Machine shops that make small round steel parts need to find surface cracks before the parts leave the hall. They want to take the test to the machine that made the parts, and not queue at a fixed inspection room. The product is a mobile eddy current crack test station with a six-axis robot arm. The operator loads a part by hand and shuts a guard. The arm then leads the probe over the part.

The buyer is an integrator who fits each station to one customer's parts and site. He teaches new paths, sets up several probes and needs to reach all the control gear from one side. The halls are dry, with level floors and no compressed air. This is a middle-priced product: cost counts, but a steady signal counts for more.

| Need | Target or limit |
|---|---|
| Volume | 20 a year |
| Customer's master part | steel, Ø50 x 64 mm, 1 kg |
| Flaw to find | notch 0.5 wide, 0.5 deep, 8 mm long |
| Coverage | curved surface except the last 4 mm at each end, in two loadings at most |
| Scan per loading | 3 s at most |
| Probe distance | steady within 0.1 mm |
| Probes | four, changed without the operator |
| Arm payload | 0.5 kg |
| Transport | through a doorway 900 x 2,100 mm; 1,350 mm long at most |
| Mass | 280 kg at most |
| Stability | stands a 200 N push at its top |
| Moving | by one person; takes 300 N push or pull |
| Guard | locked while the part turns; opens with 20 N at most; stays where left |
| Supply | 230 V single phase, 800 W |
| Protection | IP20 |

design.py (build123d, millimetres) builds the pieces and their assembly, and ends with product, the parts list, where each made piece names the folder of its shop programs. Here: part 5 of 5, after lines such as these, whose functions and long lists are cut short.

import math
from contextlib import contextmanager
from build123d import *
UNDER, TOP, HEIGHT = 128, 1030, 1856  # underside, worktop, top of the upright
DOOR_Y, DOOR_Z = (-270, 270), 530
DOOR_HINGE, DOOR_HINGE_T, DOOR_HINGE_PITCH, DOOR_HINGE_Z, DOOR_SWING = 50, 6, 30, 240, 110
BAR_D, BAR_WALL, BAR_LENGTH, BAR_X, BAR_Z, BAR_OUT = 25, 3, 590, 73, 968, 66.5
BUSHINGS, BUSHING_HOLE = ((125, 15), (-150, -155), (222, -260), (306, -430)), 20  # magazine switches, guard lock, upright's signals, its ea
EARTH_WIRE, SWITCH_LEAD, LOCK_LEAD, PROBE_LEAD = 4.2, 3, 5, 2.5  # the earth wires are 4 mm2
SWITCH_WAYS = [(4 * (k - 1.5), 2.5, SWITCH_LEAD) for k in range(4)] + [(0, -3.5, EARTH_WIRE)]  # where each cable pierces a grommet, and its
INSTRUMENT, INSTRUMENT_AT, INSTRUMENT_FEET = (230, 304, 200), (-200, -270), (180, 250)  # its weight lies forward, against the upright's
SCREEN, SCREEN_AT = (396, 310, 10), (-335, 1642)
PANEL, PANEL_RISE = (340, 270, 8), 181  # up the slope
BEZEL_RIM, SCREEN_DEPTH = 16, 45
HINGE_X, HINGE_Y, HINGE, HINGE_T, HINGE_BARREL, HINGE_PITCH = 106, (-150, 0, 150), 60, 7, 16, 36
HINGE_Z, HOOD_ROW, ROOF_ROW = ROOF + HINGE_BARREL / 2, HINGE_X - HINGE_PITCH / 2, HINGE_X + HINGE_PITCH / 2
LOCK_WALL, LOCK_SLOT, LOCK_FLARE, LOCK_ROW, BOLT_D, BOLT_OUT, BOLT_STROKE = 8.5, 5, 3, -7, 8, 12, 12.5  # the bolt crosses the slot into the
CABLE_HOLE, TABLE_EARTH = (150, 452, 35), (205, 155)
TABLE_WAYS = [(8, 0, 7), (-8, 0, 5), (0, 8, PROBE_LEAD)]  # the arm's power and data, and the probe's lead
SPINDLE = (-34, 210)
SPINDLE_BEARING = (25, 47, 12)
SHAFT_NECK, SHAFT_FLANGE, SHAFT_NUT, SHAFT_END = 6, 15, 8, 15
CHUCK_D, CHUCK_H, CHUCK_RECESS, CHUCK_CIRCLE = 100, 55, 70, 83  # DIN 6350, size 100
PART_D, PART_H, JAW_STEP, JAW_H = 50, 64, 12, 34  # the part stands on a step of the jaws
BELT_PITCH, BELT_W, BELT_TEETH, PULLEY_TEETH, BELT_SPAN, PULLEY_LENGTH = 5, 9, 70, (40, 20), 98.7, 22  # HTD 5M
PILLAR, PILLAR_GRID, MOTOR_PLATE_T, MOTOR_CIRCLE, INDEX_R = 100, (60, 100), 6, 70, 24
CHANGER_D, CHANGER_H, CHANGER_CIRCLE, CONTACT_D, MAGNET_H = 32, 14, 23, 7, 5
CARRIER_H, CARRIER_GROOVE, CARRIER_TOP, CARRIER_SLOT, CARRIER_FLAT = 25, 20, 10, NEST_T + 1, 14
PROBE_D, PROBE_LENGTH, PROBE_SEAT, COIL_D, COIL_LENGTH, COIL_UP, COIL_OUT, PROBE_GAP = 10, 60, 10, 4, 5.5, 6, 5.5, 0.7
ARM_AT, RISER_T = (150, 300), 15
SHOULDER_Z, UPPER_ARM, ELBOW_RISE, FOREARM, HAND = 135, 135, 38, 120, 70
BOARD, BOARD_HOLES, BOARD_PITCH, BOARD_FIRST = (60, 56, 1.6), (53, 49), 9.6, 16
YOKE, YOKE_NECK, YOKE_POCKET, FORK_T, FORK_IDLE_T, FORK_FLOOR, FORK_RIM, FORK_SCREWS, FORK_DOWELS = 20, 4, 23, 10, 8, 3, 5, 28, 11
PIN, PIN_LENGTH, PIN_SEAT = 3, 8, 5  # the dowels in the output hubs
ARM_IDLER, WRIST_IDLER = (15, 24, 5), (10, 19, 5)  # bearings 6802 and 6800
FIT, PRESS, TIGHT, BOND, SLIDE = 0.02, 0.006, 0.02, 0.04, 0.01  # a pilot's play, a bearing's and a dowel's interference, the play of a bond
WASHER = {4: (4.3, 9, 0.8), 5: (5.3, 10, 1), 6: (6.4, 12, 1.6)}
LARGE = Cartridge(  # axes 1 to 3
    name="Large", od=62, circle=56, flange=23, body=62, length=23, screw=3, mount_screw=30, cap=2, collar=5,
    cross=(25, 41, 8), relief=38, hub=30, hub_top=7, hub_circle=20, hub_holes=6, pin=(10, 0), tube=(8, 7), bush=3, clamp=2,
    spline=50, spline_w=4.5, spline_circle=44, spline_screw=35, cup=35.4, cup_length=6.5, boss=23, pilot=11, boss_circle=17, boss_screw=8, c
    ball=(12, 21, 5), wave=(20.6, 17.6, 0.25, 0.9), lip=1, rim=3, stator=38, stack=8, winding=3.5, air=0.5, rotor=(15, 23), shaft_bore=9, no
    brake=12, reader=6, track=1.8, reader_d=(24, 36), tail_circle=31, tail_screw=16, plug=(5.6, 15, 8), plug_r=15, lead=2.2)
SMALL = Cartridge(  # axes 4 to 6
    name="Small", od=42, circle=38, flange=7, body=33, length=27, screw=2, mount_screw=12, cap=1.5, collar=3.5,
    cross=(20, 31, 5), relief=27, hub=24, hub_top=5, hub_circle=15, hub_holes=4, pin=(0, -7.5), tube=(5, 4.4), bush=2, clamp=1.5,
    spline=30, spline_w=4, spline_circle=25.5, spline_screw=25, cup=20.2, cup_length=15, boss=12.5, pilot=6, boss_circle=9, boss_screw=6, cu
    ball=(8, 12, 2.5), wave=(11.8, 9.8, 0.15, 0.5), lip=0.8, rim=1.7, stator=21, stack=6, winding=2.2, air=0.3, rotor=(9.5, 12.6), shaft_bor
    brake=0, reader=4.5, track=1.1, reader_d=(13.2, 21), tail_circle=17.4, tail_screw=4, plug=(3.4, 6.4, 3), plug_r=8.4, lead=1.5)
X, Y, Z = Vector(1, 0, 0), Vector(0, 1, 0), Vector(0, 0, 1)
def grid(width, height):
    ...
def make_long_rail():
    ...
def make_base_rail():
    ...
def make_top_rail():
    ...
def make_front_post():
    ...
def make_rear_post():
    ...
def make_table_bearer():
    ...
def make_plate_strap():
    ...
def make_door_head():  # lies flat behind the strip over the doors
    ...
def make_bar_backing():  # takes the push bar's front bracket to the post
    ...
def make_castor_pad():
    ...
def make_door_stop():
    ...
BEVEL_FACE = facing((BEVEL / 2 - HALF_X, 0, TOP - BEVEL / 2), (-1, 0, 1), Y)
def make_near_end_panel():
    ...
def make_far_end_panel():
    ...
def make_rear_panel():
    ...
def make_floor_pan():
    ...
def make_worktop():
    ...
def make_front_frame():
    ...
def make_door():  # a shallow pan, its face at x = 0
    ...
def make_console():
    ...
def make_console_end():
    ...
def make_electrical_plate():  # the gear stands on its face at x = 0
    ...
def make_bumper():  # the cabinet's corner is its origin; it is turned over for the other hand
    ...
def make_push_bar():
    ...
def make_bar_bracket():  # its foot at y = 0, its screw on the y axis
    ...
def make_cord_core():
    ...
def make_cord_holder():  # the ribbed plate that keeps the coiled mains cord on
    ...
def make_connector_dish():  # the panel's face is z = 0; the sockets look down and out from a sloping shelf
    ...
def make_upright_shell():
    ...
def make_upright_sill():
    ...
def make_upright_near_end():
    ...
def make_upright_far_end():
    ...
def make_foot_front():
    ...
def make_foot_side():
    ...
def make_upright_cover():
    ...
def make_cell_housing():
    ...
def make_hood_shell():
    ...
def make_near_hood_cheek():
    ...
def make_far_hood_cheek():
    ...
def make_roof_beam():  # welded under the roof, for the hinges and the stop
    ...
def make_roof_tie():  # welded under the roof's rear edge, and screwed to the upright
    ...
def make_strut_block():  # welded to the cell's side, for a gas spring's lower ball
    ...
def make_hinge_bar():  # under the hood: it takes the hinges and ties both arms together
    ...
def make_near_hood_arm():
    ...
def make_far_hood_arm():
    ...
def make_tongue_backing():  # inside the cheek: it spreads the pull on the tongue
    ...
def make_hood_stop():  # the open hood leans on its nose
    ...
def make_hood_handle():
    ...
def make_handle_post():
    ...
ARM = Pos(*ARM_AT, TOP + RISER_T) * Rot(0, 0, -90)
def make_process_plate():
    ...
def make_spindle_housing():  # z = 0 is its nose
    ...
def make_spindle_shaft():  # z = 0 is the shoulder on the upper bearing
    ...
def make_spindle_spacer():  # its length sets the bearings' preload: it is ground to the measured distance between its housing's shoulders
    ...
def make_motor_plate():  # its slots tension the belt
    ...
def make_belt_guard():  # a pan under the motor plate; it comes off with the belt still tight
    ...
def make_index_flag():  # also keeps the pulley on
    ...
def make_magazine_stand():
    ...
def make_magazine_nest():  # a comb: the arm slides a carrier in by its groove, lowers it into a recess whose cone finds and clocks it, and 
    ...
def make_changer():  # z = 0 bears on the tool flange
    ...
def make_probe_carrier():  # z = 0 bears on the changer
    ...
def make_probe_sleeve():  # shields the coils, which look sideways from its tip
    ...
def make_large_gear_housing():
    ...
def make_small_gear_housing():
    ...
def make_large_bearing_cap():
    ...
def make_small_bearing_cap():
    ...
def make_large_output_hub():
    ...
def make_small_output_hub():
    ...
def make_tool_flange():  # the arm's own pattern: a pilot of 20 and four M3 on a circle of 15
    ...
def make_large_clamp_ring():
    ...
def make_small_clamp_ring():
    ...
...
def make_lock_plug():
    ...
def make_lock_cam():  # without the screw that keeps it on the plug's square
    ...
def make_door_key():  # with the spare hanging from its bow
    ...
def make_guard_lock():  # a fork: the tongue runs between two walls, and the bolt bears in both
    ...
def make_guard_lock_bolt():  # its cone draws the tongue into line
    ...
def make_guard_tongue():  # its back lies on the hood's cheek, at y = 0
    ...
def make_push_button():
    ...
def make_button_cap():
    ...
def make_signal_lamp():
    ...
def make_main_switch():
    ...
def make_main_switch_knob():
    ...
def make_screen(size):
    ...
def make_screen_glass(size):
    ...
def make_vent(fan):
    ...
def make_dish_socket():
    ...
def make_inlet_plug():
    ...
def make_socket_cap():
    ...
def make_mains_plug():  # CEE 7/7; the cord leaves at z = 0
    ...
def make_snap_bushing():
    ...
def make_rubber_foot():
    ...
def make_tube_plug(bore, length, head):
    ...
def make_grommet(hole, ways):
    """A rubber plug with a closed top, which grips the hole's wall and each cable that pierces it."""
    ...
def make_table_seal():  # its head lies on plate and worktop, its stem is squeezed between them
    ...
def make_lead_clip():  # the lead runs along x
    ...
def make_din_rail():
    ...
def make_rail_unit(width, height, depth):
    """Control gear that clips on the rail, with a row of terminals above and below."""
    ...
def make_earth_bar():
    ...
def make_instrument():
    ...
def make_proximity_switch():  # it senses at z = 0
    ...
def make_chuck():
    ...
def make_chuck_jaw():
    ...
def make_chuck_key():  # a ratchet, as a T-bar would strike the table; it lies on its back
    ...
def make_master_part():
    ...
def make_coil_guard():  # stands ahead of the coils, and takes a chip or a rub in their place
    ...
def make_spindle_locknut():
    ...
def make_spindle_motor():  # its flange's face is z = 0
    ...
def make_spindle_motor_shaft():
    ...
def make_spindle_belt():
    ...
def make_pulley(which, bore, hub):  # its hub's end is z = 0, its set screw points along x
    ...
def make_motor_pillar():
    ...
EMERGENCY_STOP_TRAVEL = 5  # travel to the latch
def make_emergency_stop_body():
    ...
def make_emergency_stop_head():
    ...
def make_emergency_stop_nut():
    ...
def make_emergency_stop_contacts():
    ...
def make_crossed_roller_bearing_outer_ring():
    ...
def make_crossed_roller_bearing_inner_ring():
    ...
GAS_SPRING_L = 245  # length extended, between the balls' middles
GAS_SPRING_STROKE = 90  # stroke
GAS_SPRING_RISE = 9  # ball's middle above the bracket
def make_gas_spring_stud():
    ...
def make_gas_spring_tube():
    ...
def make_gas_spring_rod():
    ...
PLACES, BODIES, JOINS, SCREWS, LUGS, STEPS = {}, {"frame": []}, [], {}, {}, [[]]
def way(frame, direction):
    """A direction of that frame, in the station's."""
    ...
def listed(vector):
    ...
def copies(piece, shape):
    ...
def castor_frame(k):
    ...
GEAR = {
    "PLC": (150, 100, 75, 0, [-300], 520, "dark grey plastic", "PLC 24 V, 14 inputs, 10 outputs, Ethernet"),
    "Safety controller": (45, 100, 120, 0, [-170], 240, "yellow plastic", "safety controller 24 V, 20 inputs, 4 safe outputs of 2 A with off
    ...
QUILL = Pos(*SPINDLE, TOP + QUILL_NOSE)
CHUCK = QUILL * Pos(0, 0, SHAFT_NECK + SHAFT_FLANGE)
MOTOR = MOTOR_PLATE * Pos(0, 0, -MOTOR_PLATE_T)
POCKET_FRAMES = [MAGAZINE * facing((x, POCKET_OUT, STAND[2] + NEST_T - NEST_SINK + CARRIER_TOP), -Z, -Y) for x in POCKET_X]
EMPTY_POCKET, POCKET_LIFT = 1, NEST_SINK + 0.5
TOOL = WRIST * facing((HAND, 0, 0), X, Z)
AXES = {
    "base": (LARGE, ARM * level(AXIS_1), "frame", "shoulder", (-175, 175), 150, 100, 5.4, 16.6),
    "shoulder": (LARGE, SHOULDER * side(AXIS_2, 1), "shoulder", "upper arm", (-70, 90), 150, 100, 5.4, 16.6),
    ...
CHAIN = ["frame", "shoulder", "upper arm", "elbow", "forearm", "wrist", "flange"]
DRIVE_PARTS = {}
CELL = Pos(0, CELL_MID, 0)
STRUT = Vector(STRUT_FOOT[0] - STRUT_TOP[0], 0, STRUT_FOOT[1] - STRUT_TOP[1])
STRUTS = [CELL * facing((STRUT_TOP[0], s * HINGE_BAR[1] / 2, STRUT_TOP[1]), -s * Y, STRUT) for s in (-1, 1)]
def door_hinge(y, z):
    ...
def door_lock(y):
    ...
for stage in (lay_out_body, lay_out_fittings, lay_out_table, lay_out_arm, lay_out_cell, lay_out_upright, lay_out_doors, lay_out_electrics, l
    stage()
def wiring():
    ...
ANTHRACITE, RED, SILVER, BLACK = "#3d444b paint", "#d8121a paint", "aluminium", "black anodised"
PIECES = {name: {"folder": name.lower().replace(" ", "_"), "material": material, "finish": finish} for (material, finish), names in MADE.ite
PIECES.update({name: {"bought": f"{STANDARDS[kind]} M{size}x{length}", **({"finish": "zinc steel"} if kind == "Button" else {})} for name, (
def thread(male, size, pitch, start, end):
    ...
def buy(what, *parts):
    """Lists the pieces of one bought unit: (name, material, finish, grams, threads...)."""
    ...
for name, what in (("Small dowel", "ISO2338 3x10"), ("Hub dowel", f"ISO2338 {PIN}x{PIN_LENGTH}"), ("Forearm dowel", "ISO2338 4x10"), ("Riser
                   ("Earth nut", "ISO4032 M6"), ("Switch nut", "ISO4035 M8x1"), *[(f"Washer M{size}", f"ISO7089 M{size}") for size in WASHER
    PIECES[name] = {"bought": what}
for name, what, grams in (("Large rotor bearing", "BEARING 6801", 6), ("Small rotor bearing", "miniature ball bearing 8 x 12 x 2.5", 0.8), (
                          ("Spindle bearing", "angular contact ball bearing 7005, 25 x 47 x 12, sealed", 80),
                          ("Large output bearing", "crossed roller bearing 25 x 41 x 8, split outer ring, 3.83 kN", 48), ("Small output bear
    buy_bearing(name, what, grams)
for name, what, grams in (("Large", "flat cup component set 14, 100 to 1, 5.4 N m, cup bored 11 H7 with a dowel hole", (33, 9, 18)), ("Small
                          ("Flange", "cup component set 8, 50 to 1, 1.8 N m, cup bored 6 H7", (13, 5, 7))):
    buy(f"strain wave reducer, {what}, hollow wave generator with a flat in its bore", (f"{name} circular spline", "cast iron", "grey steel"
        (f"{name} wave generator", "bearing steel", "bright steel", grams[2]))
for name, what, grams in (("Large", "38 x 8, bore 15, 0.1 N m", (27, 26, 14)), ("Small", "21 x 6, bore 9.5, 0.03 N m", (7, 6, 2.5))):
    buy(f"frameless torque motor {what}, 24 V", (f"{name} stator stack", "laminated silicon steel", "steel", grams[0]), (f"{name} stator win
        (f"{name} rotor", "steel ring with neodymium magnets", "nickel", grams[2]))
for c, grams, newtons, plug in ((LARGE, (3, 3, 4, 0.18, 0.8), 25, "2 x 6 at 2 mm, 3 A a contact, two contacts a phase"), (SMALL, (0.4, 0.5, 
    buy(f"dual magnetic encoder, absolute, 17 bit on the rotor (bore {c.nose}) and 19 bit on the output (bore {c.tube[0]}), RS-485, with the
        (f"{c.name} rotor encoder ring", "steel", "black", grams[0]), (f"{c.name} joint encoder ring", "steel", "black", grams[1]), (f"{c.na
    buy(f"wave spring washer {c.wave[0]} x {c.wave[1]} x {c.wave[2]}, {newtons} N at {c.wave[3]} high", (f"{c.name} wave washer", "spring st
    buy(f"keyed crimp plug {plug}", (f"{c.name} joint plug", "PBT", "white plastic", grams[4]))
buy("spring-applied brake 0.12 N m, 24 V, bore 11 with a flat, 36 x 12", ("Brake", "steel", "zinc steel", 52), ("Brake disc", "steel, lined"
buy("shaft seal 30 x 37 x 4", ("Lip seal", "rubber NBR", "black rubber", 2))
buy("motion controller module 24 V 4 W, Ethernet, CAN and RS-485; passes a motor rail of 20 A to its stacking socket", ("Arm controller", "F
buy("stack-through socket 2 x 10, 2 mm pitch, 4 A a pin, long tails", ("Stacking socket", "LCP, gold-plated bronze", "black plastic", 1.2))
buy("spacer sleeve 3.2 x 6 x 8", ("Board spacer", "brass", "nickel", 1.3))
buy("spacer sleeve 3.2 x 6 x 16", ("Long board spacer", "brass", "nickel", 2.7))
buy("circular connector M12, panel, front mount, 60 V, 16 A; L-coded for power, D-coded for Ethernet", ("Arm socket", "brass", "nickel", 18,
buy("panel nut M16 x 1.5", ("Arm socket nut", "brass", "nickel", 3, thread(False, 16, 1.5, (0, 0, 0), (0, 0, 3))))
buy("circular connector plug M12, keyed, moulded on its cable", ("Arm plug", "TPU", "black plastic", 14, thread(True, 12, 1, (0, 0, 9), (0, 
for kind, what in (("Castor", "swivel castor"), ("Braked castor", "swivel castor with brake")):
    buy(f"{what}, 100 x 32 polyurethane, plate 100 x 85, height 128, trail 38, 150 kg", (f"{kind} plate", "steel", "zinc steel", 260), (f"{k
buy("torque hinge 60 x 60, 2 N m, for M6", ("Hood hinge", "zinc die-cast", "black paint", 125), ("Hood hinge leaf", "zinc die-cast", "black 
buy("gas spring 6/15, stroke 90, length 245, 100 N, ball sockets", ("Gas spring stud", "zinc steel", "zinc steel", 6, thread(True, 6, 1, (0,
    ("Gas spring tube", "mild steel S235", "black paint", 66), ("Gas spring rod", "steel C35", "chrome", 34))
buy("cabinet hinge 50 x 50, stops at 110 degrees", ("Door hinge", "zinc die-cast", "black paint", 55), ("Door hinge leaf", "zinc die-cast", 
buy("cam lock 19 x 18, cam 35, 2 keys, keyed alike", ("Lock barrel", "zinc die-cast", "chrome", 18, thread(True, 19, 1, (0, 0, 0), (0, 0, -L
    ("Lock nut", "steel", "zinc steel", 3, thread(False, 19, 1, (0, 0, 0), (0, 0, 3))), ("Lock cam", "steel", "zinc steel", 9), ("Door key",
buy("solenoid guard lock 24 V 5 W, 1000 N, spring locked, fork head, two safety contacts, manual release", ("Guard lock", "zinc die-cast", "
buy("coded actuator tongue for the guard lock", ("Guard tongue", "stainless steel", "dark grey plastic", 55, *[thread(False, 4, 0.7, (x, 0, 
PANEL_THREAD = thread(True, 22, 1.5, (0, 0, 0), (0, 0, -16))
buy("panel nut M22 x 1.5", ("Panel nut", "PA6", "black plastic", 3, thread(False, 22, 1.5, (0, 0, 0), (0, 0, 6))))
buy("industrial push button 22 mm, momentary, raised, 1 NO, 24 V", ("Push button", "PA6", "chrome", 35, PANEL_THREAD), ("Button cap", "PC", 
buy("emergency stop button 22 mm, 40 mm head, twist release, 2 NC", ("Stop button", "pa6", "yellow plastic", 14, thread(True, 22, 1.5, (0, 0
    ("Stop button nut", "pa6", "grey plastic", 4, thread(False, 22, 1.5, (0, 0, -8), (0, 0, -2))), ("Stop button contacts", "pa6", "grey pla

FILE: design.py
buy("rotary cam switch 230 V 16 A, 0-1, 2-pole, 22 mm with a key lug", ("Main switch", "PA6", "yellow plastic", 70, PANEL_THREAD), ("Main switch knob", "PA6", "red plastic", 12))
buy("signal lamp 22 mm, green LED, 24 V 0.5 W", ("Pass lamp", "PC", "green plastic", 20, PANEL_THREAD))

buy("signal lamp 22 mm, red LED, 24 V 0.5 W", ("Reject lamp", "PC", "red plastic", 20, PANEL_THREAD))
for name, what, size, grams in (("Instrument screen", "15 inch touchscreen 24 V 20 W", SCREEN, 3600), ("Operator panel", "12 inch touch panel 24 V 15 W, Ethernet", PANEL, 2400)):
    buy(what, (name, "aluminium", "#e6e6e4 paint", grams, *[thread(False, 4, 0.7, (*spot, 0), (*spot, 7)) for spot in grid(size[0] - BEZEL_RIM, size[1] - 2 * BEZEL_RIM)]), (f"{name} glass", "glass", "#10161c plastic", 300))
buy("filter fan 24 V 4 W, 60 m3/h, cut-out 125", ("Filter fan", "ABS V0", "dark grey plastic", 420))
buy("outlet filter, cut-out 125", ("Outlet filter", "ABS V0", "dark grey plastic", 140))
SOCKET_THREAD = thread(True, 24, 1.5, (0, 0, 0), (0, 0, -24))
buy("locking mains inlet 250 V 16 A, hole 24 with two flats", ("Mains inlet", "PA6 V0", "black plastic", 22, SOCKET_THREAD))
buy("RJ45 panel socket, hole 24 with two flats", ("Network socket", "PA6", "black plastic", 22, SOCKET_THREAD))
buy("panel nut M24 x 1.5", ("Socket nut", "PA6", "black plastic", 3, thread(False, 24, 1.5, (0, 0, 0), (0, 0, 5))))
buy("locking mains plug 250 V 16 A, with cord grip", ("Inlet plug", "PA6 V0", "#d9c23a plastic", 35))
buy("sealing cap for the RJ45 socket", ("Socket cap", "TPE", "#2a2466 plastic", 8))
buy("mains plug CEE 7/7, moulded on a cord 3 x 1", ("Mains plug", "PVC", "#3a3632 plastic", 55))
buy("snap bushing for a 20 mm hole, bore 17, panel to 3 mm", ("Snap bushing", "PA6", "black plastic", 1.3))
buy("ribbed tube plug 25 x 3", ("Bar plug", "LDPE", "black plastic", 4))
buy("ribbed tube plug 25 x 1", ("Yoke plug", "LDPE", "black plastic", 1.5))
buy("membrane grommet for a 35 mm hole, pierced for 3 cables, IP54", ("Table grommet", "rubber NBR", "black rubber", 6))
buy("membrane grommet for a 20 mm hole, pierced for 5 cables, IP54", ("Switch grommet", "rubber NBR", "black rubber", 2.5))
buy("membrane grommet for a 20 mm hole, pierced for 1 cable, IP54", ("Lock grommet", "rubber NBR", "black rubber", 2.5))
buy("T-profile seal 11 x 7.5 for a 3 mm joint, vulcanised to a ring", ("Table seal", "rubber NBR", "black rubber", 75))
buy("self-adhesive cable clip for 2.5", ("Lead clip", "PA6", "black plastic", 0.4))
buy("blind rivet nut M5, flat head 10 x 1, sheet 0.5-3, steel", ("Rivet nut", "zinc steel", "zinc steel", 2.1, thread(False, 5, 0.8, (0, 0, -5), (0, 0, -12))))
buy("weld stud M6 x 12, ISO 13918 PT, steel 4.8, copper plated", ("Earth stud", "mild steel S235", "copper", 2.29, thread(True, 6, 1, (0, 0, 2), (0, 0, 12))))
buy("bare ring terminal 4 to 6 mm2, M6", ("Earth lug", "copper, tinned", "tin", 2.1))
buy("top-hat rail 35 x 7.5, EN 60715", ("DIN rail", "steel", "zinc steel", 290))
buy("toothed lock washer DIN 6797 A 6.4", ("Toothed washer", "spring steel", "zinc steel", 0.3))
buy("earth bar, 10 ways", ("Earth bar", "brass", "brass", 110))
for name, (*_, grams, finish, what) in GEAR.items():
    buy(what, (name, "PC-ABS V0", finish, grams))
buy("eddy current crack test instrument 230 V 60 W, two channels", ("Test instrument", "steel", RED, 7000, *[thread(False, 5, 0.8, (*spot, 0), (*spot, 12)) for spot in grid(*INSTRUMENT_FEET)]))
buy("inductive proximity switch M8 x 1, 24 V", ("Proximity switch", "brass", "nickel", 12, thread(True, 8, 1, (0, 0, 0), (0, 0, -40))))
buy("three-jaw scroll chuck 100, DIN 6350, front mounting, stepped jaws", ("Chuck", "steel", "blackened steel", 2600), ("Chuck jaw", "hardened steel", "blackened steel", 70))
buy("ratchet chuck key, square 8, lever 150", ("Chuck key", "steel", "blackened steel", 240))
buy("servo motor 230 V 200 W, 0.64 N m, 3000 rpm, flange 60, high inertia 0.45 kg cm2, with encoder", ("Spindle motor", "aluminium", "black paint", 750), ("Spindle motor shaft", "steel", "bright steel", 250))
buy("timing belt HTD 5M, 5 mm pitch, 9 wide, endless, 350 long, 70 teeth", ("Spindle belt", "rubber", "black rubber", 11))
for name, teeth, bore, hub, grams in (("Spindle pulley", PULLEY_TEETH[0], SHAFT_END, 28, 130), ("Motor pulley", PULLEY_TEETH[1], 14, 23, 28)):
    buy(f"timing pulley HTD 5M, {teeth} teeth, 9 mm belt, bore {bore}", (name, "aluminium 6061", SILVER, grams, thread(False, 4, 0.7, (hub / 2, 0, 4), (bore / 2, 0, 4))))
buy(f"master part {PART_D} x {PART_H} with a spark-eroded reference flaw", ("Master part", "steel", "bright steel", 985))
buy("steel keeper disc 6 x 3", ("Keeper", "steel", "nickel", 0.7))
buy("self-locking shaft nut M25 x 1.5", ("Spindle locknut", "steel", "blackened steel", 28, thread(False, 25, 1.5, (0, 0, 0), (0, 0, 7))))
buy("hexagon standoff M6 x 100, male and female", ("Motor pillar", "steel", "zinc steel", 95, thread(True, 6, 1, (0, 0, 0), (0, 0, 12)), thread(False, 6, 1, (0, 0, -PILLAR), (0, 0, 14 - PILLAR))))
buy("differential eddy current coil pair on ferrite cores, potted, 200 kHz", ("Probe coils", "ferrite, copper, resin", "copper", 0.4))
buy("ceramic bush 4 x 6 x 4", ("Coil guard", "zirconia", "white plastic", 0.4))
buy("spring contact block, 4 gold pins", ("Changer contacts", "PBT", "gold", 0.5))
buy("contact pad block, 4 gold pads", ("Carrier contacts", "PBT", "gold", 0.5))
PIECES["Master part"]["prop"] = True
for name in ("Spindle belt", "Snap bushing", "Bar plug", "Yoke plug", "Large wave washer", "Small wave washer"):
    PIECES[name]["flexible"] = True


# ---------------------------------------------------------------- motion
def hinge(name, carrier, body, at, direction, span=None, **more):
    return {"name": name, "type": "hinge", "on": carrier, "moves": body, "at": listed(at.position), "axis": listed(way(at, direction)), **({"range": list(span)} if span else {}), **more}


JOINTS, COUPLES, DRIVES, STOPS, LOOPS = [], [], [], [], []
for (axis, (c, at, case, out, span, speed, ratio, rated, peak)), carrier, body in zip(AXES.items(), CHAIN, CHAIN[1:]):
    stack, magnets, generator, cup = DRIVE_PARTS[axis]
    JOINTS += [hinge(axis, carrier, body, at, Z, span), hinge(axis + " rotor", case, axis + " rotor", at, Z if case == carrier else -Z)]
    COUPLES.append({"follows": axis + " rotor", "drive": axis, "ratio": -ratio, "between": [generator, cup], "unit": True})
    DRIVES.append({"joint": axis, "by": [stack, magnets], "rated": rated, "peak": peak, "speed": speed, "brake": bool(c.brake)})
JOINTS += [hinge("spindle", "frame", "spindle", QUILL, Z), hinge("spindle rotor", "frame", "spindle rotor", MOTOR, Z)]
COUPLES.append({"follows": "spindle rotor", "drive": "spindle", "between": ["Motor pulley-1", "Spindle pulley-1"], "belt": "Spindle belt-1"})
DRIVES.append({"joint": "spindle", "by": ["Spindle motor-1", "Spindle motor shaft-1"], "rated": 1.2, "peak": 3.6, "speed": 3600, "brake": False})
JOINTS.append({"name": "guard lock", "type": "slide", "on": "frame", "moves": "lock bolt", "at": listed(PLACES["Guard lock bolt"][0].position), "axis": [0, -1, 0], "range": [0, BOLT_STROKE]})
DRIVES.append({"joint": "guard lock", "by": ["Guard lock-1", "Guard lock bolt-1"], "rated": 5, "peak": 8, "speed": 100, "brake": False})
JOINTS.append({"name": "stop button", "type": "slide", "on": "frame", "moves": "stop head", "at": listed(PLACES["Stop button"][0].position), "axis": listed(way(BEVEL_FACE, -Z)), "range": [0, EMERGENCY_STOP_TRAVEL],
               "holds_by": ["Stop button-1", "Stop button head-1"]})
JOINTS.append(hinge("hood", "frame", "hood", CELL * Pos(HINGE_X, 0, HINGE_Z), Y, (0, 90), after={"guard lock": BOLT_STROKE}, holds_by=["Hood hinge-1", "Hood hinge leaf-1"]))
STOPS += [{"joint": "hood", "at": 0, "between": ["Near hood cheek-1", "Hood rest-1"]}, {"joint": "hood", "at": 90, "between": ["Hood shell-1", "Hood stop-1"]}]
for k, at in enumerate(STRUTS, 1):
    ball, out = at * Pos(0, 0, GAS_SPRING_RISE), GAS_SPRING_L - STRUT.length
    JOINTS += [hinge(f"gas tube {k}", "hood", f"gas tube {k}", ball, Z),
               {"name": f"gas rod {k}", "type": "slide", "on": f"gas tube {k}", "moves": f"gas rod {k}", "at": listed(ball.position), "axis": listed(way(at, X)), "range": [round(out - GAS_SPRING_STROKE, 1), round(out, 1)]}]
    LOOPS.append({"between": [f"gas rod {k}", "frame"], "at": listed(ball.position + STRUT), "axis": listed(way(at, Z))})
for k, y in enumerate(DOOR_Y, 1):
    JOINTS += [hinge(f"door {k}", "frame", f"door {k}", door_hinge(y, 0) * Pos(0, 0, DOOR_HINGE_T), Y, (0, DOOR_SWING), after={f"lock {k}": 90}, holds_by="hand"),
               hinge(f"lock {k}", f"door {k}", f"lock {k}", door_lock(y), Z, (0, 90), holds_by=[f"Lock barrel-{k}", f"Lock plug-{k}"])]
    STOPS += [{"joint": f"door {k}", "at": 0, "between": [f"Door-{k}", f"Door stop-{k}"]}, {"joint": f"door {k}", "at": DOOR_SWING, "between": [f"Door hinge leaf-{2 * k}", f"Door hinge-{2 * k}"]}]
for k in range(4):
    JOINTS += [hinge(f"castor {k + 1}", "frame", f"castor {k + 1}", castor_frame(k), Z), hinge(f"wheel {k + 1}", f"castor {k + 1}", f"wheel {k + 1}", castor_frame(k) * AXLE, Z)]

COIL_DROP = CHANGER_H - 1 + CARRIER_H - PROBE_SEAT + PROBE_LENGTH - COIL_UP


def reach(x, y, z, roll=0):
    """The arm's angles that put its flange at this point of the station, with the probe hanging plumb."""
    local = (ARM.inverse() * Pos(x, y, z + HAND)).position
    out, up = math.hypot(local.X, local.Y), local.Z - SHOULDER_Z
    span, fore = math.hypot(out, up), math.hypot(FOREARM, ELBOW_RISE)
    shoulder = math.atan2(out, up) - math.acos((UPPER_ARM**2 + span**2 - fore**2) / (2 * UPPER_ARM * span))
    elbow = math.pi / 2 + math.atan2(ELBOW_RISE, FOREARM) - math.acos((UPPER_ARM**2 + fore**2 - span**2) / (2 * UPPER_ARM * fore))
    angles = (math.atan2(local.Y, local.X), shoulder, elbow, 0, -shoulder - elbow)
    return {**{axis: round(math.degrees(a), 2) for axis, a in zip(AXES, angles)}, "flange roll": roll}


def scan(height, gap=PROBE_GAP):
    """The coils face the part at this height above the chuck."""
    toward = (Vector(ARM_AT) - Vector(SPINDLE)).normalized()
    x, y, _ = Vector(SPINDLE) + toward * (PART_D / 2 + gap + COIL_OUT)
    return reach(x, y, CHUCK.position.Z + CHUCK_H + height + COIL_DROP)


# A pass goes 2 beyond the part's middle, with the probe's tip 2 above the jaws; the part is turned over for the other half.
PART_TOP = JAW_STEP + PART_H
SCAN_TOP, SCAN_LOW = PART_TOP - 2, JAW_H + COIL_UP + 2
SCAN_PITCH, SCAN_STEP, SCAN_RPM, RUN_UP = 2.5, 4, 480, 900  # the probe's track is 3 wide; short steps keep its gap even
PASS = [{**scan(height), "spindle": -RUN_UP - 360 * (SCAN_TOP - height) / SCAN_PITCH} for height in range(SCAN_TOP, SCAN_LOW - 1, -SCAN_STEP)]
POCKET = POCKET_FRAMES[EMPTY_POCKET].position + Z * (CHANGER_H - 1)
SHOW = [
    {"move": {"guard lock": BOLT_STROKE}, "seconds": 0.2},
    {"move": {"hood": 70}, "seconds": 0.9},
    {"move": {"hood": 0}, "seconds": 0.9},
    {"move": {"guard lock": 0}, "seconds": 0.2},
    {"move": {**scan(PART_TOP + 12, 15), "spindle": -360}, "seconds": 0.9},
    {"move": PASS[0], "seconds": 0.5, "steady": True},
    *[{"move": pose, "seconds": 60 * SCAN_STEP / (SCAN_PITCH * SCAN_RPM), "steady": True} for pose in PASS[1:]],
    {"move": {**scan(PART_TOP + 15, 20), "spindle": PASS[-1]["spindle"] - 540}, "seconds": 0.5},
    {"move": {**scan(PART_TOP + 28, 20), "forearm roll": 40, "wrist bend": -45, "flange roll": 90}, "seconds": 0.6},
    {"move": reach(POCKET.X, POCKET.Y + 45, POCKET.Z + 60), "seconds": 0.8},
    {"move": reach(POCKET.X, POCKET.Y + 35, POCKET.Z + POCKET_LIFT), "seconds": 0.4},
]

if __name__ == "__main__":
    assembly = Compound(children=[
        *copies("Base rail", make_base_rail()),  # Base rail
        *copies("Long rail", make_long_rail()),  # Long rail
        *copies("Castor pad", make_castor_pad()),  # Castor pad
        *copies("Front post", make_front_post()),  # Front post
        *copies("Rear post", make_rear_post()),  # Rear post
        *copies("Floor pan", make_floor_pan()),  # Floor pan
        *copies("Plate strap", make_plate_strap()),  # Plate strap
        *copies("Table bearer", make_table_bearer()),  # Table bearer
        *copies("Top rail", make_top_rail()),  # Top rail
        *copies("Worktop", make_worktop()),  # Worktop
        *copies("Clinch nut M6", make_clinch_nut(6)),  # Clinch nut M6
        *copies("Clinch nut M4", make_clinch_nut(4)),  # Clinch nut M4
        *copies("Bar backing", make_bar_backing()),  # Bar backing
        *copies("Near end panel", make_near_end_panel()),  # Near end panel
        *copies("Far end panel", make_far_end_panel()),  # Far end panel
        *copies("Front frame", make_front_frame()),  # Front frame
        *copies("Door head", make_door_head()),  # Door head
        *copies("Door stop", make_door_stop()),  # Door stop
        *copies("Console", make_console()),  # Console
        *copies("Console end", make_console_end()),  # Console end
        *copies("Earth stud", make_earth_stud()),  # Earth stud
        *copies("Toothed washer", make_ring(6.4, 11, 0.7)),  # Toothed washer
        *copies("Earth lug", make_earth_lug()),  # Earth lug
        *copies("Earth nut", make_nut(6, 10, 5.2)),  # Earth nut
        *copies("Rivet nut", make_rivet_nut()),  # Rivet nut
        *copies("Braked castor plate", make_castor_plate()),  # Braked castor plate
        *copies("Braked castor fork", make_castor_fork(braked=True)),  # Braked castor fork
        *copies("Braked castor wheel", make_castor_wheel()),  # Braked castor wheel
        *copies("Bumper", make_bumper()),  # Bumper
        *copies("Castor plate", make_castor_plate()),  # Castor plate
        *copies("Castor fork", make_castor_fork()),  # Castor fork
        *copies("Castor wheel", make_castor_wheel()),  # Castor wheel
        *copies("Push bar", make_push_bar()),  # Push bar
        *copies("Bar bracket", make_bar_bracket()),  # Bar bracket
        *copies("Bar plug", make_tube_plug(BAR_D - 2 * BAR_WALL, 12, 2)),  # Bar plug
        *copies("Cord core", make_cord_core()),  # Cord core
        *copies("Cord holder", make_cord_holder()),  # Cord holder
        *copies("Connector dish", make_connector_dish()),  # Connector dish
        *copies("Washer M4", make_ring(*WASHER[4])),  # Washer M4
        *copies("Mains inlet", make_dish_socket()),  # Mains inlet
        *copies("Socket nut", make_nut(24, 28, 5)),  # Socket nut
        *copies("Inlet plug", make_inlet_plug()),  # Inlet plug
        *copies("Network socket", make_dish_socket()),  # Network socket
        *copies("Socket cap", make_socket_cap()),  # Socket cap
        *copies("Mains plug", make_mains_plug()),  # Mains plug
        *copies("Filter fan", make_vent(fan=True)),  # Filter fan
        *copies("Outlet filter", make_vent(fan=False)),  # Outlet filter
        *copies("Main switch", make_main_switch()),  # Main switch
        *copies("Main switch knob", make_main_switch_knob()),  # Main switch knob
        *copies("Panel nut", make_ring(22, 29, 6)),  # Panel nut
        *copies("Stop button", make_emergency_stop_body()),  # Stop button
        *copies("Stop button head", make_emergency_stop_head()),  # Stop button head
        *copies("Stop button nut", make_emergency_stop_nut()),  # Stop button nut
        *copies("Stop button contacts", make_emergency_stop_contacts()),  # Stop button contacts
        *copies("Push button", make_push_button()),  # Push button
        *copies("Button cap", make_button_cap()),  # Button cap
        *copies("Pass lamp", make_signal_lamp()),  # Pass lamp
        *copies("Reject lamp", make_signal_lamp()),  # Reject lamp
        *copies("Switch grommet", make_grommet(BUSHING_HOLE, SWITCH_WAYS)),  # Switch grommet
        *copies("Lock grommet", make_grommet(BUSHING_HOLE, [(0, 0, LOCK_LEAD)])),  # Lock grommet
        *copies("Snap bushing", make_snap_bushing()),  # Snap bushing
        *copies("Process plate", make_process_plate()),  # Process plate
        *copies("Table grommet", make_grommet(CABLE_HOLE[2], TABLE_WAYS)),  # Table grommet
        *copies("Table seal", make_table_seal()),  # Table seal
        *copies("Spindle housing", make_spindle_housing()),  # Spindle housing
        *copies("Spindle bearing outer ring", make_outer_ring(*SPINDLE_BEARING)),  # Spindle bearing outer ring
        *copies("Spindle bearing inner ring", make_inner_ring(*SPINDLE_BEARING)),  # Spindle bearing inner ring
        *copies("Spindle shaft", make_spindle_shaft()),  # Spindle shaft
        *copies("Spindle spacer", make_spindle_spacer()),  # Spindle spacer
        *copies("Spindle locknut", make_spindle_locknut()),  # Spindle locknut
        *copies("Motor pillar", make_motor_pillar()),  # Motor pillar
        *copies("Spindle pulley", make_pulley(0, SHAFT_END, 28)),  # Spindle pulley
        *copies("Index flag", make_index_flag()),  # Index flag
        *copies("Motor plate", make_motor_plate()),  # Motor plate
        *copies("Spindle motor", make_spindle_motor()),  # Spindle motor
        *copies("Spindle motor shaft", make_spindle_motor_shaft()),  # Spindle motor shaft
        *copies("Motor pulley", make_pulley(1, 14, 23)),  # Motor pulley
        *copies("Proximity switch", make_proximity_switch()),  # Proximity switch
        *copies("Switch nut", make_nut(8, 13, 4)),  # Switch nut
        *copies("Spindle belt", make_spindle_belt()),  # Spindle belt
        *copies("Belt guard", make_belt_guard()),  # Belt guard
        *copies("Magazine stand", make_magazine_stand()),  # Magazine stand
        *copies("Chuck", make_chuck()),  # Chuck
        *copies("Chuck jaw", make_chuck_jaw()),  # Chuck jaw
        *copies("Master part", make_master_part()),  # Master part
        *copies("Chuck key", make_chuck_key()),  # Chuck key
        *copies("Magazine nest", make_magazine_nest()),  # Magazine nest
        *copies("Washer M5", make_ring(*WASHER[5])),  # Washer M5
        *copies("Probe carrier", make_probe_carrier()),  # Probe carrier
        *copies("Probe sleeve", make_probe_sleeve()),  # Probe sleeve
        *copies("Coil guard", make_coil_guard()),  # Coil guard
        *copies("Probe coils", make_ring(0, COIL_D - BOND, COIL_LENGTH)),  # Probe coils
        *copies("Carrier contacts", make_ring(0, CONTACT_D - 2 * BOND, 5)),  # Carrier contacts
        *copies("Keeper", make_ring(0, 6, 3)),  # Keeper
        *copies("Arm riser", make_arm_riser()),  # Arm riser
        *copies("Riser dowel", make_dowel(5, 30)),  # Riser dowel
        *copies("Arm base", make_arm_base()),  # Arm base
        *copies("Large gear housing", make_large_gear_housing()),  # Large gear housing
        *copies("Large circular spline", make_circular_spline(LARGE)),  # Large circular spline
        *copies("Large motor housing", make_large_motor_housing()),  # Large motor housing
        *copies("Large rotor bearing outer ring", make_outer_ring(*LARGE.ball)),  # Large rotor bearing outer ring
        *copies("Large rotor bearing inner ring", make_inner_ring(*LARGE.ball)),  # Large rotor bearing inner ring
        *copies("Large stator stack", make_stator_stack(LARGE)),  # Large stator stack
        *copies("Large stator windings", make_stator_windings(LARGE)),  # Large stator windings
        *copies("Large rotor shaft", make_large_rotor_shaft()),  # Large rotor shaft
        *copies("Large rotor", make_rotor(LARGE)),  # Large rotor
        *copies("Large wave washer", make_wave_washer(LARGE)),  # Large wave washer
        *copies("Large end shield", make_large_end_shield()),  # Large end shield
        *copies("Large wave generator", make_wave_generator(LARGE)),  # Large wave generator
        *copies("Brake", make_brake_body()),  # Brake
        *copies("Brake disc", make_brake_disc()),  # Brake disc
        *copies("Large rotor encoder ring", make_encoder_ring(LARGE, LARGE.nose, LARGE.z_tip)),  # Large rotor encoder ring
        *copies("Large joint encoder ring", make_encoder_ring(LARGE, LARGE.tube[0] + BOND, LARGE.z_tube)),  # Large joint encoder ring
        *copies("Large encoder reader", make_encoder_reader(LARGE)),  # Large encoder reader
        *copies("Large joint plug", make_joint_plug(LARGE)),  # Large joint plug
        *copies("Large output hub", make_large_output_hub()),  # Large output hub
        *copies("Large output bearing outer ring", make_crossed_roller_bearing_outer_ring()),  # Large output bearing outer ring
        *copies("Large output bearing inner ring", make_crossed_roller_bearing_inner_ring()),  # Large output bearing inner ring
        *copies("Large clamp ring", make_large_clamp_ring()),  # Large clamp ring
        *copies("Large flexspline", make_flexspline(LARGE)),  # Large flexspline
        *copies("Large guide tube", make_large_guide_tube()),  # Large guide tube
        *copies("Large bearing cap", make_large_bearing_cap()),  # Large bearing cap
        *copies("Lip seal", make_lip_seal()),  # Lip seal
        *copies("Large cable bush", make_large_cable_bush()),  # Large cable bush
        *copies("Port plate", make_port_plate()),  # Port plate
        *copies("Arm socket", make_arm_socket()),  # Arm socket
        *copies("Arm socket nut", make_nut(16, 19, 3)),  # Arm socket nut
        *copies("Long board spacer", make_ring(3.2, 6, BOARD_FIRST)),  # Long board spacer
        *copies("Arm controller", make_arm_controller()),  # Arm controller
        *copies("Board spacer", make_ring(3.2, 6, BOARD_PITCH - BOARD[2])),  # Board spacer
        *copies("Drive board", make_drive_board()),  # Drive board
        *copies("Stacking socket", make_stacking_socket()),  # Stacking socket
        *copies("Arm sole", make_arm_sole()),  # Arm sole
        *copies("Turntable", make_turntable()),  # Turntable
        *copies("Hub dowel", make_dowel(PIN, PIN_LENGTH)),  # Hub dowel
        *copies("Small dowel", make_dowel(3, 10)),  # Small dowel
        *copies("Shoulder", make_shoulder()),  # Shoulder
        *copies("Barrel cover", make_barrel_cover()),  # Barrel cover
        *copies("Arm idler outer ring", make_outer_ring(*ARM_IDLER)),  # Arm idler outer ring
        *copies("Arm idler inner ring", make_inner_ring(*ARM_IDLER)),  # Arm idler inner ring
        *copies("Upper arm", make_upper_arm()),  # Upper arm
        *copies("Elbow", make_elbow()),  # Elbow
        *copies("Small gear housing", make_small_gear_housing()),  # Small gear housing
        *copies("Small circular spline", make_circular_spline(SMALL)),  # Small circular spline
        *copies("Small motor housing", make_small_motor_housing()),  # Small motor housing
        *copies("Small rotor bearing outer ring", make_outer_ring(*SMALL.ball)),  # Small rotor bearing outer ring
        *copies("Small rotor bearing inner ring", make_inner_ring(*SMALL.ball)),  # Small rotor bearing inner ring
        *copies("Small stator stack", make_stator_stack(SMALL)),  # Small stator stack
        *copies("Small stator windings", make_stator_windings(SMALL)),  # Small stator windings
        *copies("Small rotor shaft", make_small_rotor_shaft()),  # Small rotor shaft
        *copies("Small rotor", make_rotor(SMALL)),  # Small rotor
        *copies("Small wave washer", make_wave_washer(SMALL)),  # Small wave washer
        *copies("Small end shield", make_small_end_shield()),  # Small end shield
        *copies("Small wave generator", make_wave_generator(SMALL)),  # Small wave generator
        *copies("Small rotor encoder ring", make_encoder_ring(SMALL, SMALL.nose, SMALL.z_tip)),  # Small rotor encoder ring
        *copies("Small joint encoder ring", make_encoder_ring(SMALL, SMALL.tube[0] + BOND, SMALL.z_tube)),  # Small joint encoder ring
        *copies("Small encoder reader", make_encoder_reader(SMALL)),  # Small encoder reader
        *copies("Small joint plug", make_joint_plug(SMALL)),  # Small joint plug
        *copies("Small output hub", make_small_output_hub()),  # Small output hub
        *copies("Small output bearing outer ring", make_cross_outer(SMALL)),  # Small output bearing outer ring
        *copies("Small output bearing inner ring", make_cross_inner(SMALL)),  # Small output bearing inner ring
        *copies("Small clamp ring", make_small_clamp_ring()),  # Small clamp ring
        *copies("Small flexspline", make_flexspline(SMALL)),  # Small flexspline
        *copies("Small guide tube", make_small_guide_tube()),  # Small guide tube
        *copies("Small bearing cap", make_small_bearing_cap()),  # Small bearing cap
        *copies("Small cable bush", make_small_cable_bush()),  # Small cable bush
        *copies("Upper arm bridge", make_upper_arm_bridge()),  # Upper arm bridge
        *copies("Upper arm cheek", make_upper_arm_cheek()),  # Upper arm cheek
        *copies("Upper arm cover", make_upper_arm_cover()),  # Upper arm cover
        *copies("Forearm", make_forearm()),  # Forearm
        *copies("Yoke plug", make_tube_plug(YOKE_POCKET, 5, 1)),  # Yoke plug
        *copies("Wrist", make_wrist()),  # Wrist
        *copies("Flange circular spline", make_circular_spline(SMALL)),  # Flange circular spline
        *copies("Flange wave generator", make_wave_generator(SMALL)),  # Flange wave generator
        *copies("Tool flange", make_tool_flange()),  # Tool flange
        *copies("Flange flexspline", make_flexspline(SMALL)),  # Flange flexspline
        *copies("Wrist cover", make_wrist_cover()),  # Wrist cover
        *copies("Wrist idler outer ring", make_outer_ring(*WRIST_IDLER)),  # Wrist idler outer ring
        *copies("Wrist idler inner ring", make_inner_ring(*WRIST_IDLER)),  # Wrist idler inner ring
        *copies("Forearm dowel", make_dowel(4, 10)),  # Forearm dowel
        *copies("Forearm cheek", make_forearm_cheek()),  # Forearm cheek
        *copies("Forearm cover", make_forearm_cover()),  # Forearm cover
        *copies("Changer", make_changer()),  # Changer
        *copies("Changer contacts", make_ring(0, CONTACT_D - 2 * BOND, 5)),  # Changer contacts
        *copies("Magnet", make_ring(0, 6, MAGNET_H)),  # Magnet
        *copies("Lead clip", make_lead_clip()),  # Lead clip
        *copies("Arm plug", make_arm_plug()),  # Arm plug
        *copies("Upright shell", make_upright_shell()),  # Upright shell
        *copies("Upright near end", make_upright_near_end()),  # Upright near end
        *copies("Upright far end", make_upright_far_end()),  # Upright far end
        *copies("Upright sill", make_upright_sill()),  # Upright sill
        *copies("Foot front", make_foot_front()),  # Foot front
        *copies("Foot side", make_foot_side()),  # Foot side
        *copies("Instrument screen", make_screen(SCREEN)),  # Instrument screen
        *copies("Instrument screen glass", make_screen_glass(SCREEN)),  # Instrument screen glass
        *copies("Operator panel", make_screen(PANEL)),  # Operator panel
        *copies("Operator panel glass", make_screen_glass(PANEL)),  # Operator panel glass
        *copies("Washer M6", make_ring(*WASHER[6])),  # Washer M6
        *copies("Cell housing", make_cell_housing()),  # Cell housing
        *copies("Roof beam", make_roof_beam()),  # Roof beam
        *copies("Roof tie", make_roof_tie()),  # Roof tie
        *copies("Strut block", make_strut_block()),  # Strut block
        *copies("Hood stop", make_hood_stop()),  # Hood stop
        *copies("Hood rest", make_rubber_foot()),  # Hood rest
        *copies("Hinge bar", make_hinge_bar()),  # Hinge bar
        *copies("Near hood arm", make_near_hood_arm()),  # Near hood arm
        *copies("Far hood arm", make_far_hood_arm()),  # Far hood arm
        *copies("Gas spring stud", make_gas_spring_stud()),  # Gas spring stud
        *copies("Gas spring tube", make_gas_spring_tube()),  # Gas spring tube
        *copies("Gas spring rod", make_gas_spring_rod()),  # Gas spring rod

        *copies("Hood shell", make_hood_shell()),  # Hood shell
        *copies("Near hood cheek", make_near_hood_cheek()),  # Near hood cheek
        *copies("Far hood cheek", make_far_hood_cheek()),  # Far hood cheek
        *copies("Handle post", make_handle_post()),  # Handle post
        *copies("Hood handle", make_hood_handle()),  # Hood handle
        *copies("Guard tongue", make_guard_tongue()),  # Guard tongue
        *copies("Tongue backing", make_tongue_backing()),  # Tongue backing
        *copies("Hood hinge", make_hood_hinge_leaf(fixed=True)),  # Hood hinge
        *copies("Hood hinge leaf", make_hood_hinge_leaf(fixed=False)),  # Hood hinge leaf
        *copies("Guard lock", make_guard_lock()),  # Guard lock
        *copies("Guard lock bolt", make_guard_lock_bolt()),  # Guard lock bolt
        *copies("Door", make_door()),  # Door
        *copies("Door hinge", make_door_hinge_leaf(fixed=True)),  # Door hinge
        *copies("Door hinge leaf", make_door_hinge_leaf(fixed=False)),  # Door hinge leaf
        *copies("Lock barrel", make_lock_barrel()),  # Lock barrel
        *copies("Lock plug", make_lock_plug()),  # Lock plug
        *copies("Lock nut", make_nut(19, 22, 3)),  # Lock nut
        *copies("Lock cam", make_lock_cam()),  # Lock cam
        *copies("Door key", make_door_key()),  # Door key
        *copies("Test instrument", make_instrument()),  # Test instrument
        *copies("Electrical plate", make_electrical_plate()),  # Electrical plate
        *copies("DIN rail", make_din_rail()),  # DIN rail
        *copies("PLC", make_rail_unit(*GEAR["PLC"][:3])),  # PLC
        *copies("Safety controller", make_rail_unit(*GEAR["Safety controller"][:3])),  # Safety controller
        *copies("Standstill monitor", make_rail_unit(*GEAR["Standstill monitor"][:3])),  # Standstill monitor
        *copies("Arm terminals", make_rail_unit(*GEAR["Arm terminals"][:3])),  # Arm terminals
        *copies("Ethernet switch", make_rail_unit(*GEAR["Ethernet switch"][:3])),  # Ethernet switch
        *copies("Control supply", make_rail_unit(*GEAR["Control supply"][:3])),  # Control supply
        *copies("Control terminals", make_rail_unit(*GEAR["Control terminals"][:3])),  # Control terminals
        *copies("Arm supply", make_rail_unit(*GEAR["Arm supply"][:3])),  # Arm supply
        *copies("Mains terminals", make_rail_unit(*GEAR["Mains terminals"][:3])),  # Mains terminals
        *copies("Breaker", make_rail_unit(*GEAR["Breaker"][:3])),  # Breaker
        *copies("Mains filter", make_rail_unit(*GEAR["Mains filter"][:3])),  # Mains filter
        *copies("Contactor", make_rail_unit(*GEAR["Contactor"][:3])),  # Contactor
        *copies("Spindle drive", make_rail_unit(*GEAR["Spindle drive"][:3])),  # Spindle drive
        *copies("Earth bar", make_earth_bar()),  # Earth bar
        *copies("Upright cover", make_upright_cover()),  # Upright cover
        *copies("Rear panel", make_rear_panel()),  # Rear panel
        *copies("Button screw M3x8 with thread lock", make_screw("Button", 3, 8)),  # Button screw M3x8 with thread lock
        *copies("Button screw M4x8", make_screw("Button", 4, 8)),  # Button screw M4x8
        *copies("Button screw M4x10", make_screw("Button", 4, 10)),  # Button screw M4x10
        *copies("Button screw M4x12 with nylon patch", make_screw("Button", 4, 12)),  # Button screw M4x12 with nylon patch
        *copies("Button screw M4x12", make_screw("Button", 4, 12)),  # Button screw M4x12
        *copies("Button screw M5x10 with thread lock", make_screw("Button", 5, 10)),  # Button screw M5x10 with thread lock
        *copies("Button screw M5x16", make_screw("Button", 5, 16)),  # Button screw M5x16
        *copies("Button screw M5x14 with nylon patch", make_screw("Button", 5, 14)),  # Button screw M5x14 with nylon patch
        *copies("Button screw M5x30 with nylon patch", make_screw("Button", 5, 30)),  # Button screw M5x30 with nylon patch
        *copies("Button screw M6x10", make_screw("Button", 6, 10)),  # Button screw M6x10
        *copies("Button screw M6x12", make_screw("Button", 6, 12)),  # Button screw M6x12
        *copies("Cap screw M2x4 with thread lock", make_screw("Cap", 2, 4)),  # Cap screw M2x4 with thread lock
        *copies("Cap screw M2x6 with thread lock", make_screw("Cap", 2, 6)),  # Cap screw M2x6 with thread lock
        *copies("Cap screw M2x12 with thread lock", make_screw("Cap", 2, 12)),  # Cap screw M2x12 with thread lock
        *copies("Cap screw M2x16 with thread lock", make_screw("Cap", 2, 16)),  # Cap screw M2x16 with thread lock
        *copies("Cap screw M2x25 with thread lock", make_screw("Cap", 2, 25)),  # Cap screw M2x25 with thread lock
        *copies("Cap screw M3x8 with thread lock", make_screw("Cap", 3, 8)),  # Cap screw M3x8 with thread lock
        *copies("Cap screw M3x30 with thread lock", make_screw("Cap", 3, 30)),  # Cap screw M3x30 with thread lock
        *copies("Cap screw M3x35 with thread lock", make_screw("Cap", 3, 35)),  # Cap screw M3x35 with thread lock
        *copies("Cap screw M3x50 with thread lock", make_screw("Cap", 3, 50)),  # Cap screw M3x50 with thread lock
        *copies("Cap screw M4x10 with thread lock", make_screw("Cap", 4, 10)),  # Cap screw M4x10 with thread lock
        *copies("Cap screw M4x12 with thread lock", make_screw("Cap", 4, 12)),  # Cap screw M4x12 with thread lock
        *copies("Cap screw M4x16 with thread lock", make_screw("Cap", 4, 16)),  # Cap screw M4x16 with thread lock
        *copies("Cap screw M5x12 with thread lock", make_screw("Cap", 5, 12)),  # Cap screw M5x12 with thread lock
        *copies("Cap screw M5x16 with thread lock", make_screw("Cap", 5, 16)),  # Cap screw M5x16 with thread lock
        *copies("Cap screw M5x25 with thread lock", make_screw("Cap", 5, 25)),  # Cap screw M5x25 with thread lock
        *copies("Cap screw M5x30 with thread lock", make_screw("Cap", 5, 30)),  # Cap screw M5x30 with thread lock
        *copies("Cap screw M6x16 with thread lock", make_screw("Cap", 6, 16)),  # Cap screw M6x16 with thread lock
        *copies("Cap screw M6x20 with thread lock", make_screw("Cap", 6, 20)),  # Cap screw M6x20 with thread lock
        *copies("Cap screw M6x30 with thread lock", make_screw("Cap", 6, 30)),  # Cap screw M6x30 with thread lock
        *copies("Cap screw M6x70 with thread lock", make_screw("Cap", 6, 70)),  # Cap screw M6x70 with thread lock
        *copies("Cap screw M8x12 with thread lock", make_screw("Cap", 8, 12)),  # Cap screw M8x12 with thread lock
        *copies("Cap screw M8x16 with thread lock", make_screw("Cap", 8, 16)),  # Cap screw M8x16 with thread lock
        *copies("Cap screw M8x20 with thread lock", make_screw("Cap", 8, 20)),  # Cap screw M8x20 with thread lock
        *copies("Cap screw M8x55 with thread lock", make_screw("Cap", 8, 55)),  # Cap screw M8x55 with thread lock
        *copies("Countersunk screw M4x10", make_screw("Countersunk", 4, 10)),  # Countersunk screw M4x10
        *copies("Countersunk screw M4x12 with thread lock", make_screw("Countersunk", 4, 12)),  # Countersunk screw M4x12 with thread lock
        *copies("Countersunk screw M5x20 with nylon patch", make_screw("Countersunk", 5, 20)),  # Countersunk screw M5x20 with nylon patch
        *copies("Countersunk screw M6x20 with nylon patch", make_screw("Countersunk", 6, 20)),  # Countersunk screw M6x20 with nylon patch
        *copies("Set screw M4x5 with thread lock", make_screw("Set", 4, 5)),  # Set screw M4x5 with thread lock
        *copies("Set screw M4x6 with thread lock", make_screw("Set", 4, 6)),  # Set screw M4x6 with thread lock
        *copies("Set screw M5x8 with thread lock", make_screw("Set", 5, 8)),  # Set screw M5x8 with thread lock
    ])

    product = {
        "name": "Mobile eddy current crack test station with a six-axis robot arm",
        "yearly": 20,
        "pieces": PIECES,
        "bodies": BODIES,
        "joins": JOINS,
        "joints": JOINTS,
        "stops": STOPS,
        "loops": LOOPS,
        "couples": COUPLES,
        "drives": DRIVES,
        "tools": [{"on": "Tool flange-1", "at": listed(TOOL.position), "payload_kg": 0.5}],
        # 230 V, 10 A: cord, inlet, mains terminals, main switch, breaker, filter; from there the instrument, both supplies and the spindle drive (motor and encoder cables), which stays on at a stop.
        # 24 V, 5 A, control supply: PLC, safety controller, standstill monitor, Ethernet switch, screens, fan, lamps, and the arm's logic rail (controller, the boards' processors, encoders), which is never switched.
        # The start button, index switch and pocket switches are PLC inputs. The probe's lead goes straight to the instrument.
        # 24 V, 15 A, arm supply: the arm's motor rail (bridges and brakes), through both contactors in series. Both rails reach the arm by one cable of 4 x 1.5 mm2, and the boards by their stacking sockets.
        # Board n drives axes n and n + 3 and frees the brake of axis n: bridges and plugs of 8 A, fuse 7 A. The large motors take 1.6 A at rated torque and 4.8 A at peak, the small ones 1.3 A at peak.
        # Their leads are loose FEP cores, 3 x 0.25 mm2 with a brake pair or 3 x 0.09 mm2; a joint's full twist lengthens them by 0.3. They are threaded bare, and their contacts then latched into the plugs.
        # One screened RS-485 bus from the controller feeds and reads all six readers. Each has a ring on the rotor and one on the output, so every joint's angle is known at power-up; the controller keeps the arm to a zone inside the cell.
        # The stop button, the lock's contacts, the reset button and the standstill monitor go to the safety controller. At a stop the drives brake (the chuck in 0.3 s); after 0.5 s it takes the spindle drive's torque off
        # in two channels and drops both contactors, whose mirror contacts it watches. It feeds the lock's solenoid when the PLC asks, once the torque is off and the spindle stands, and reports guard and stop to the PLC.
        "cables": list(wiring()),
        "order": STEPS[0],
        "show": SHOW,
        "spec": {"size": [804, 1213, HEIGHT], "grams": 240000, "volts": 230, "watts": 800, "ip": 20},  # mass and power are estimates
    }
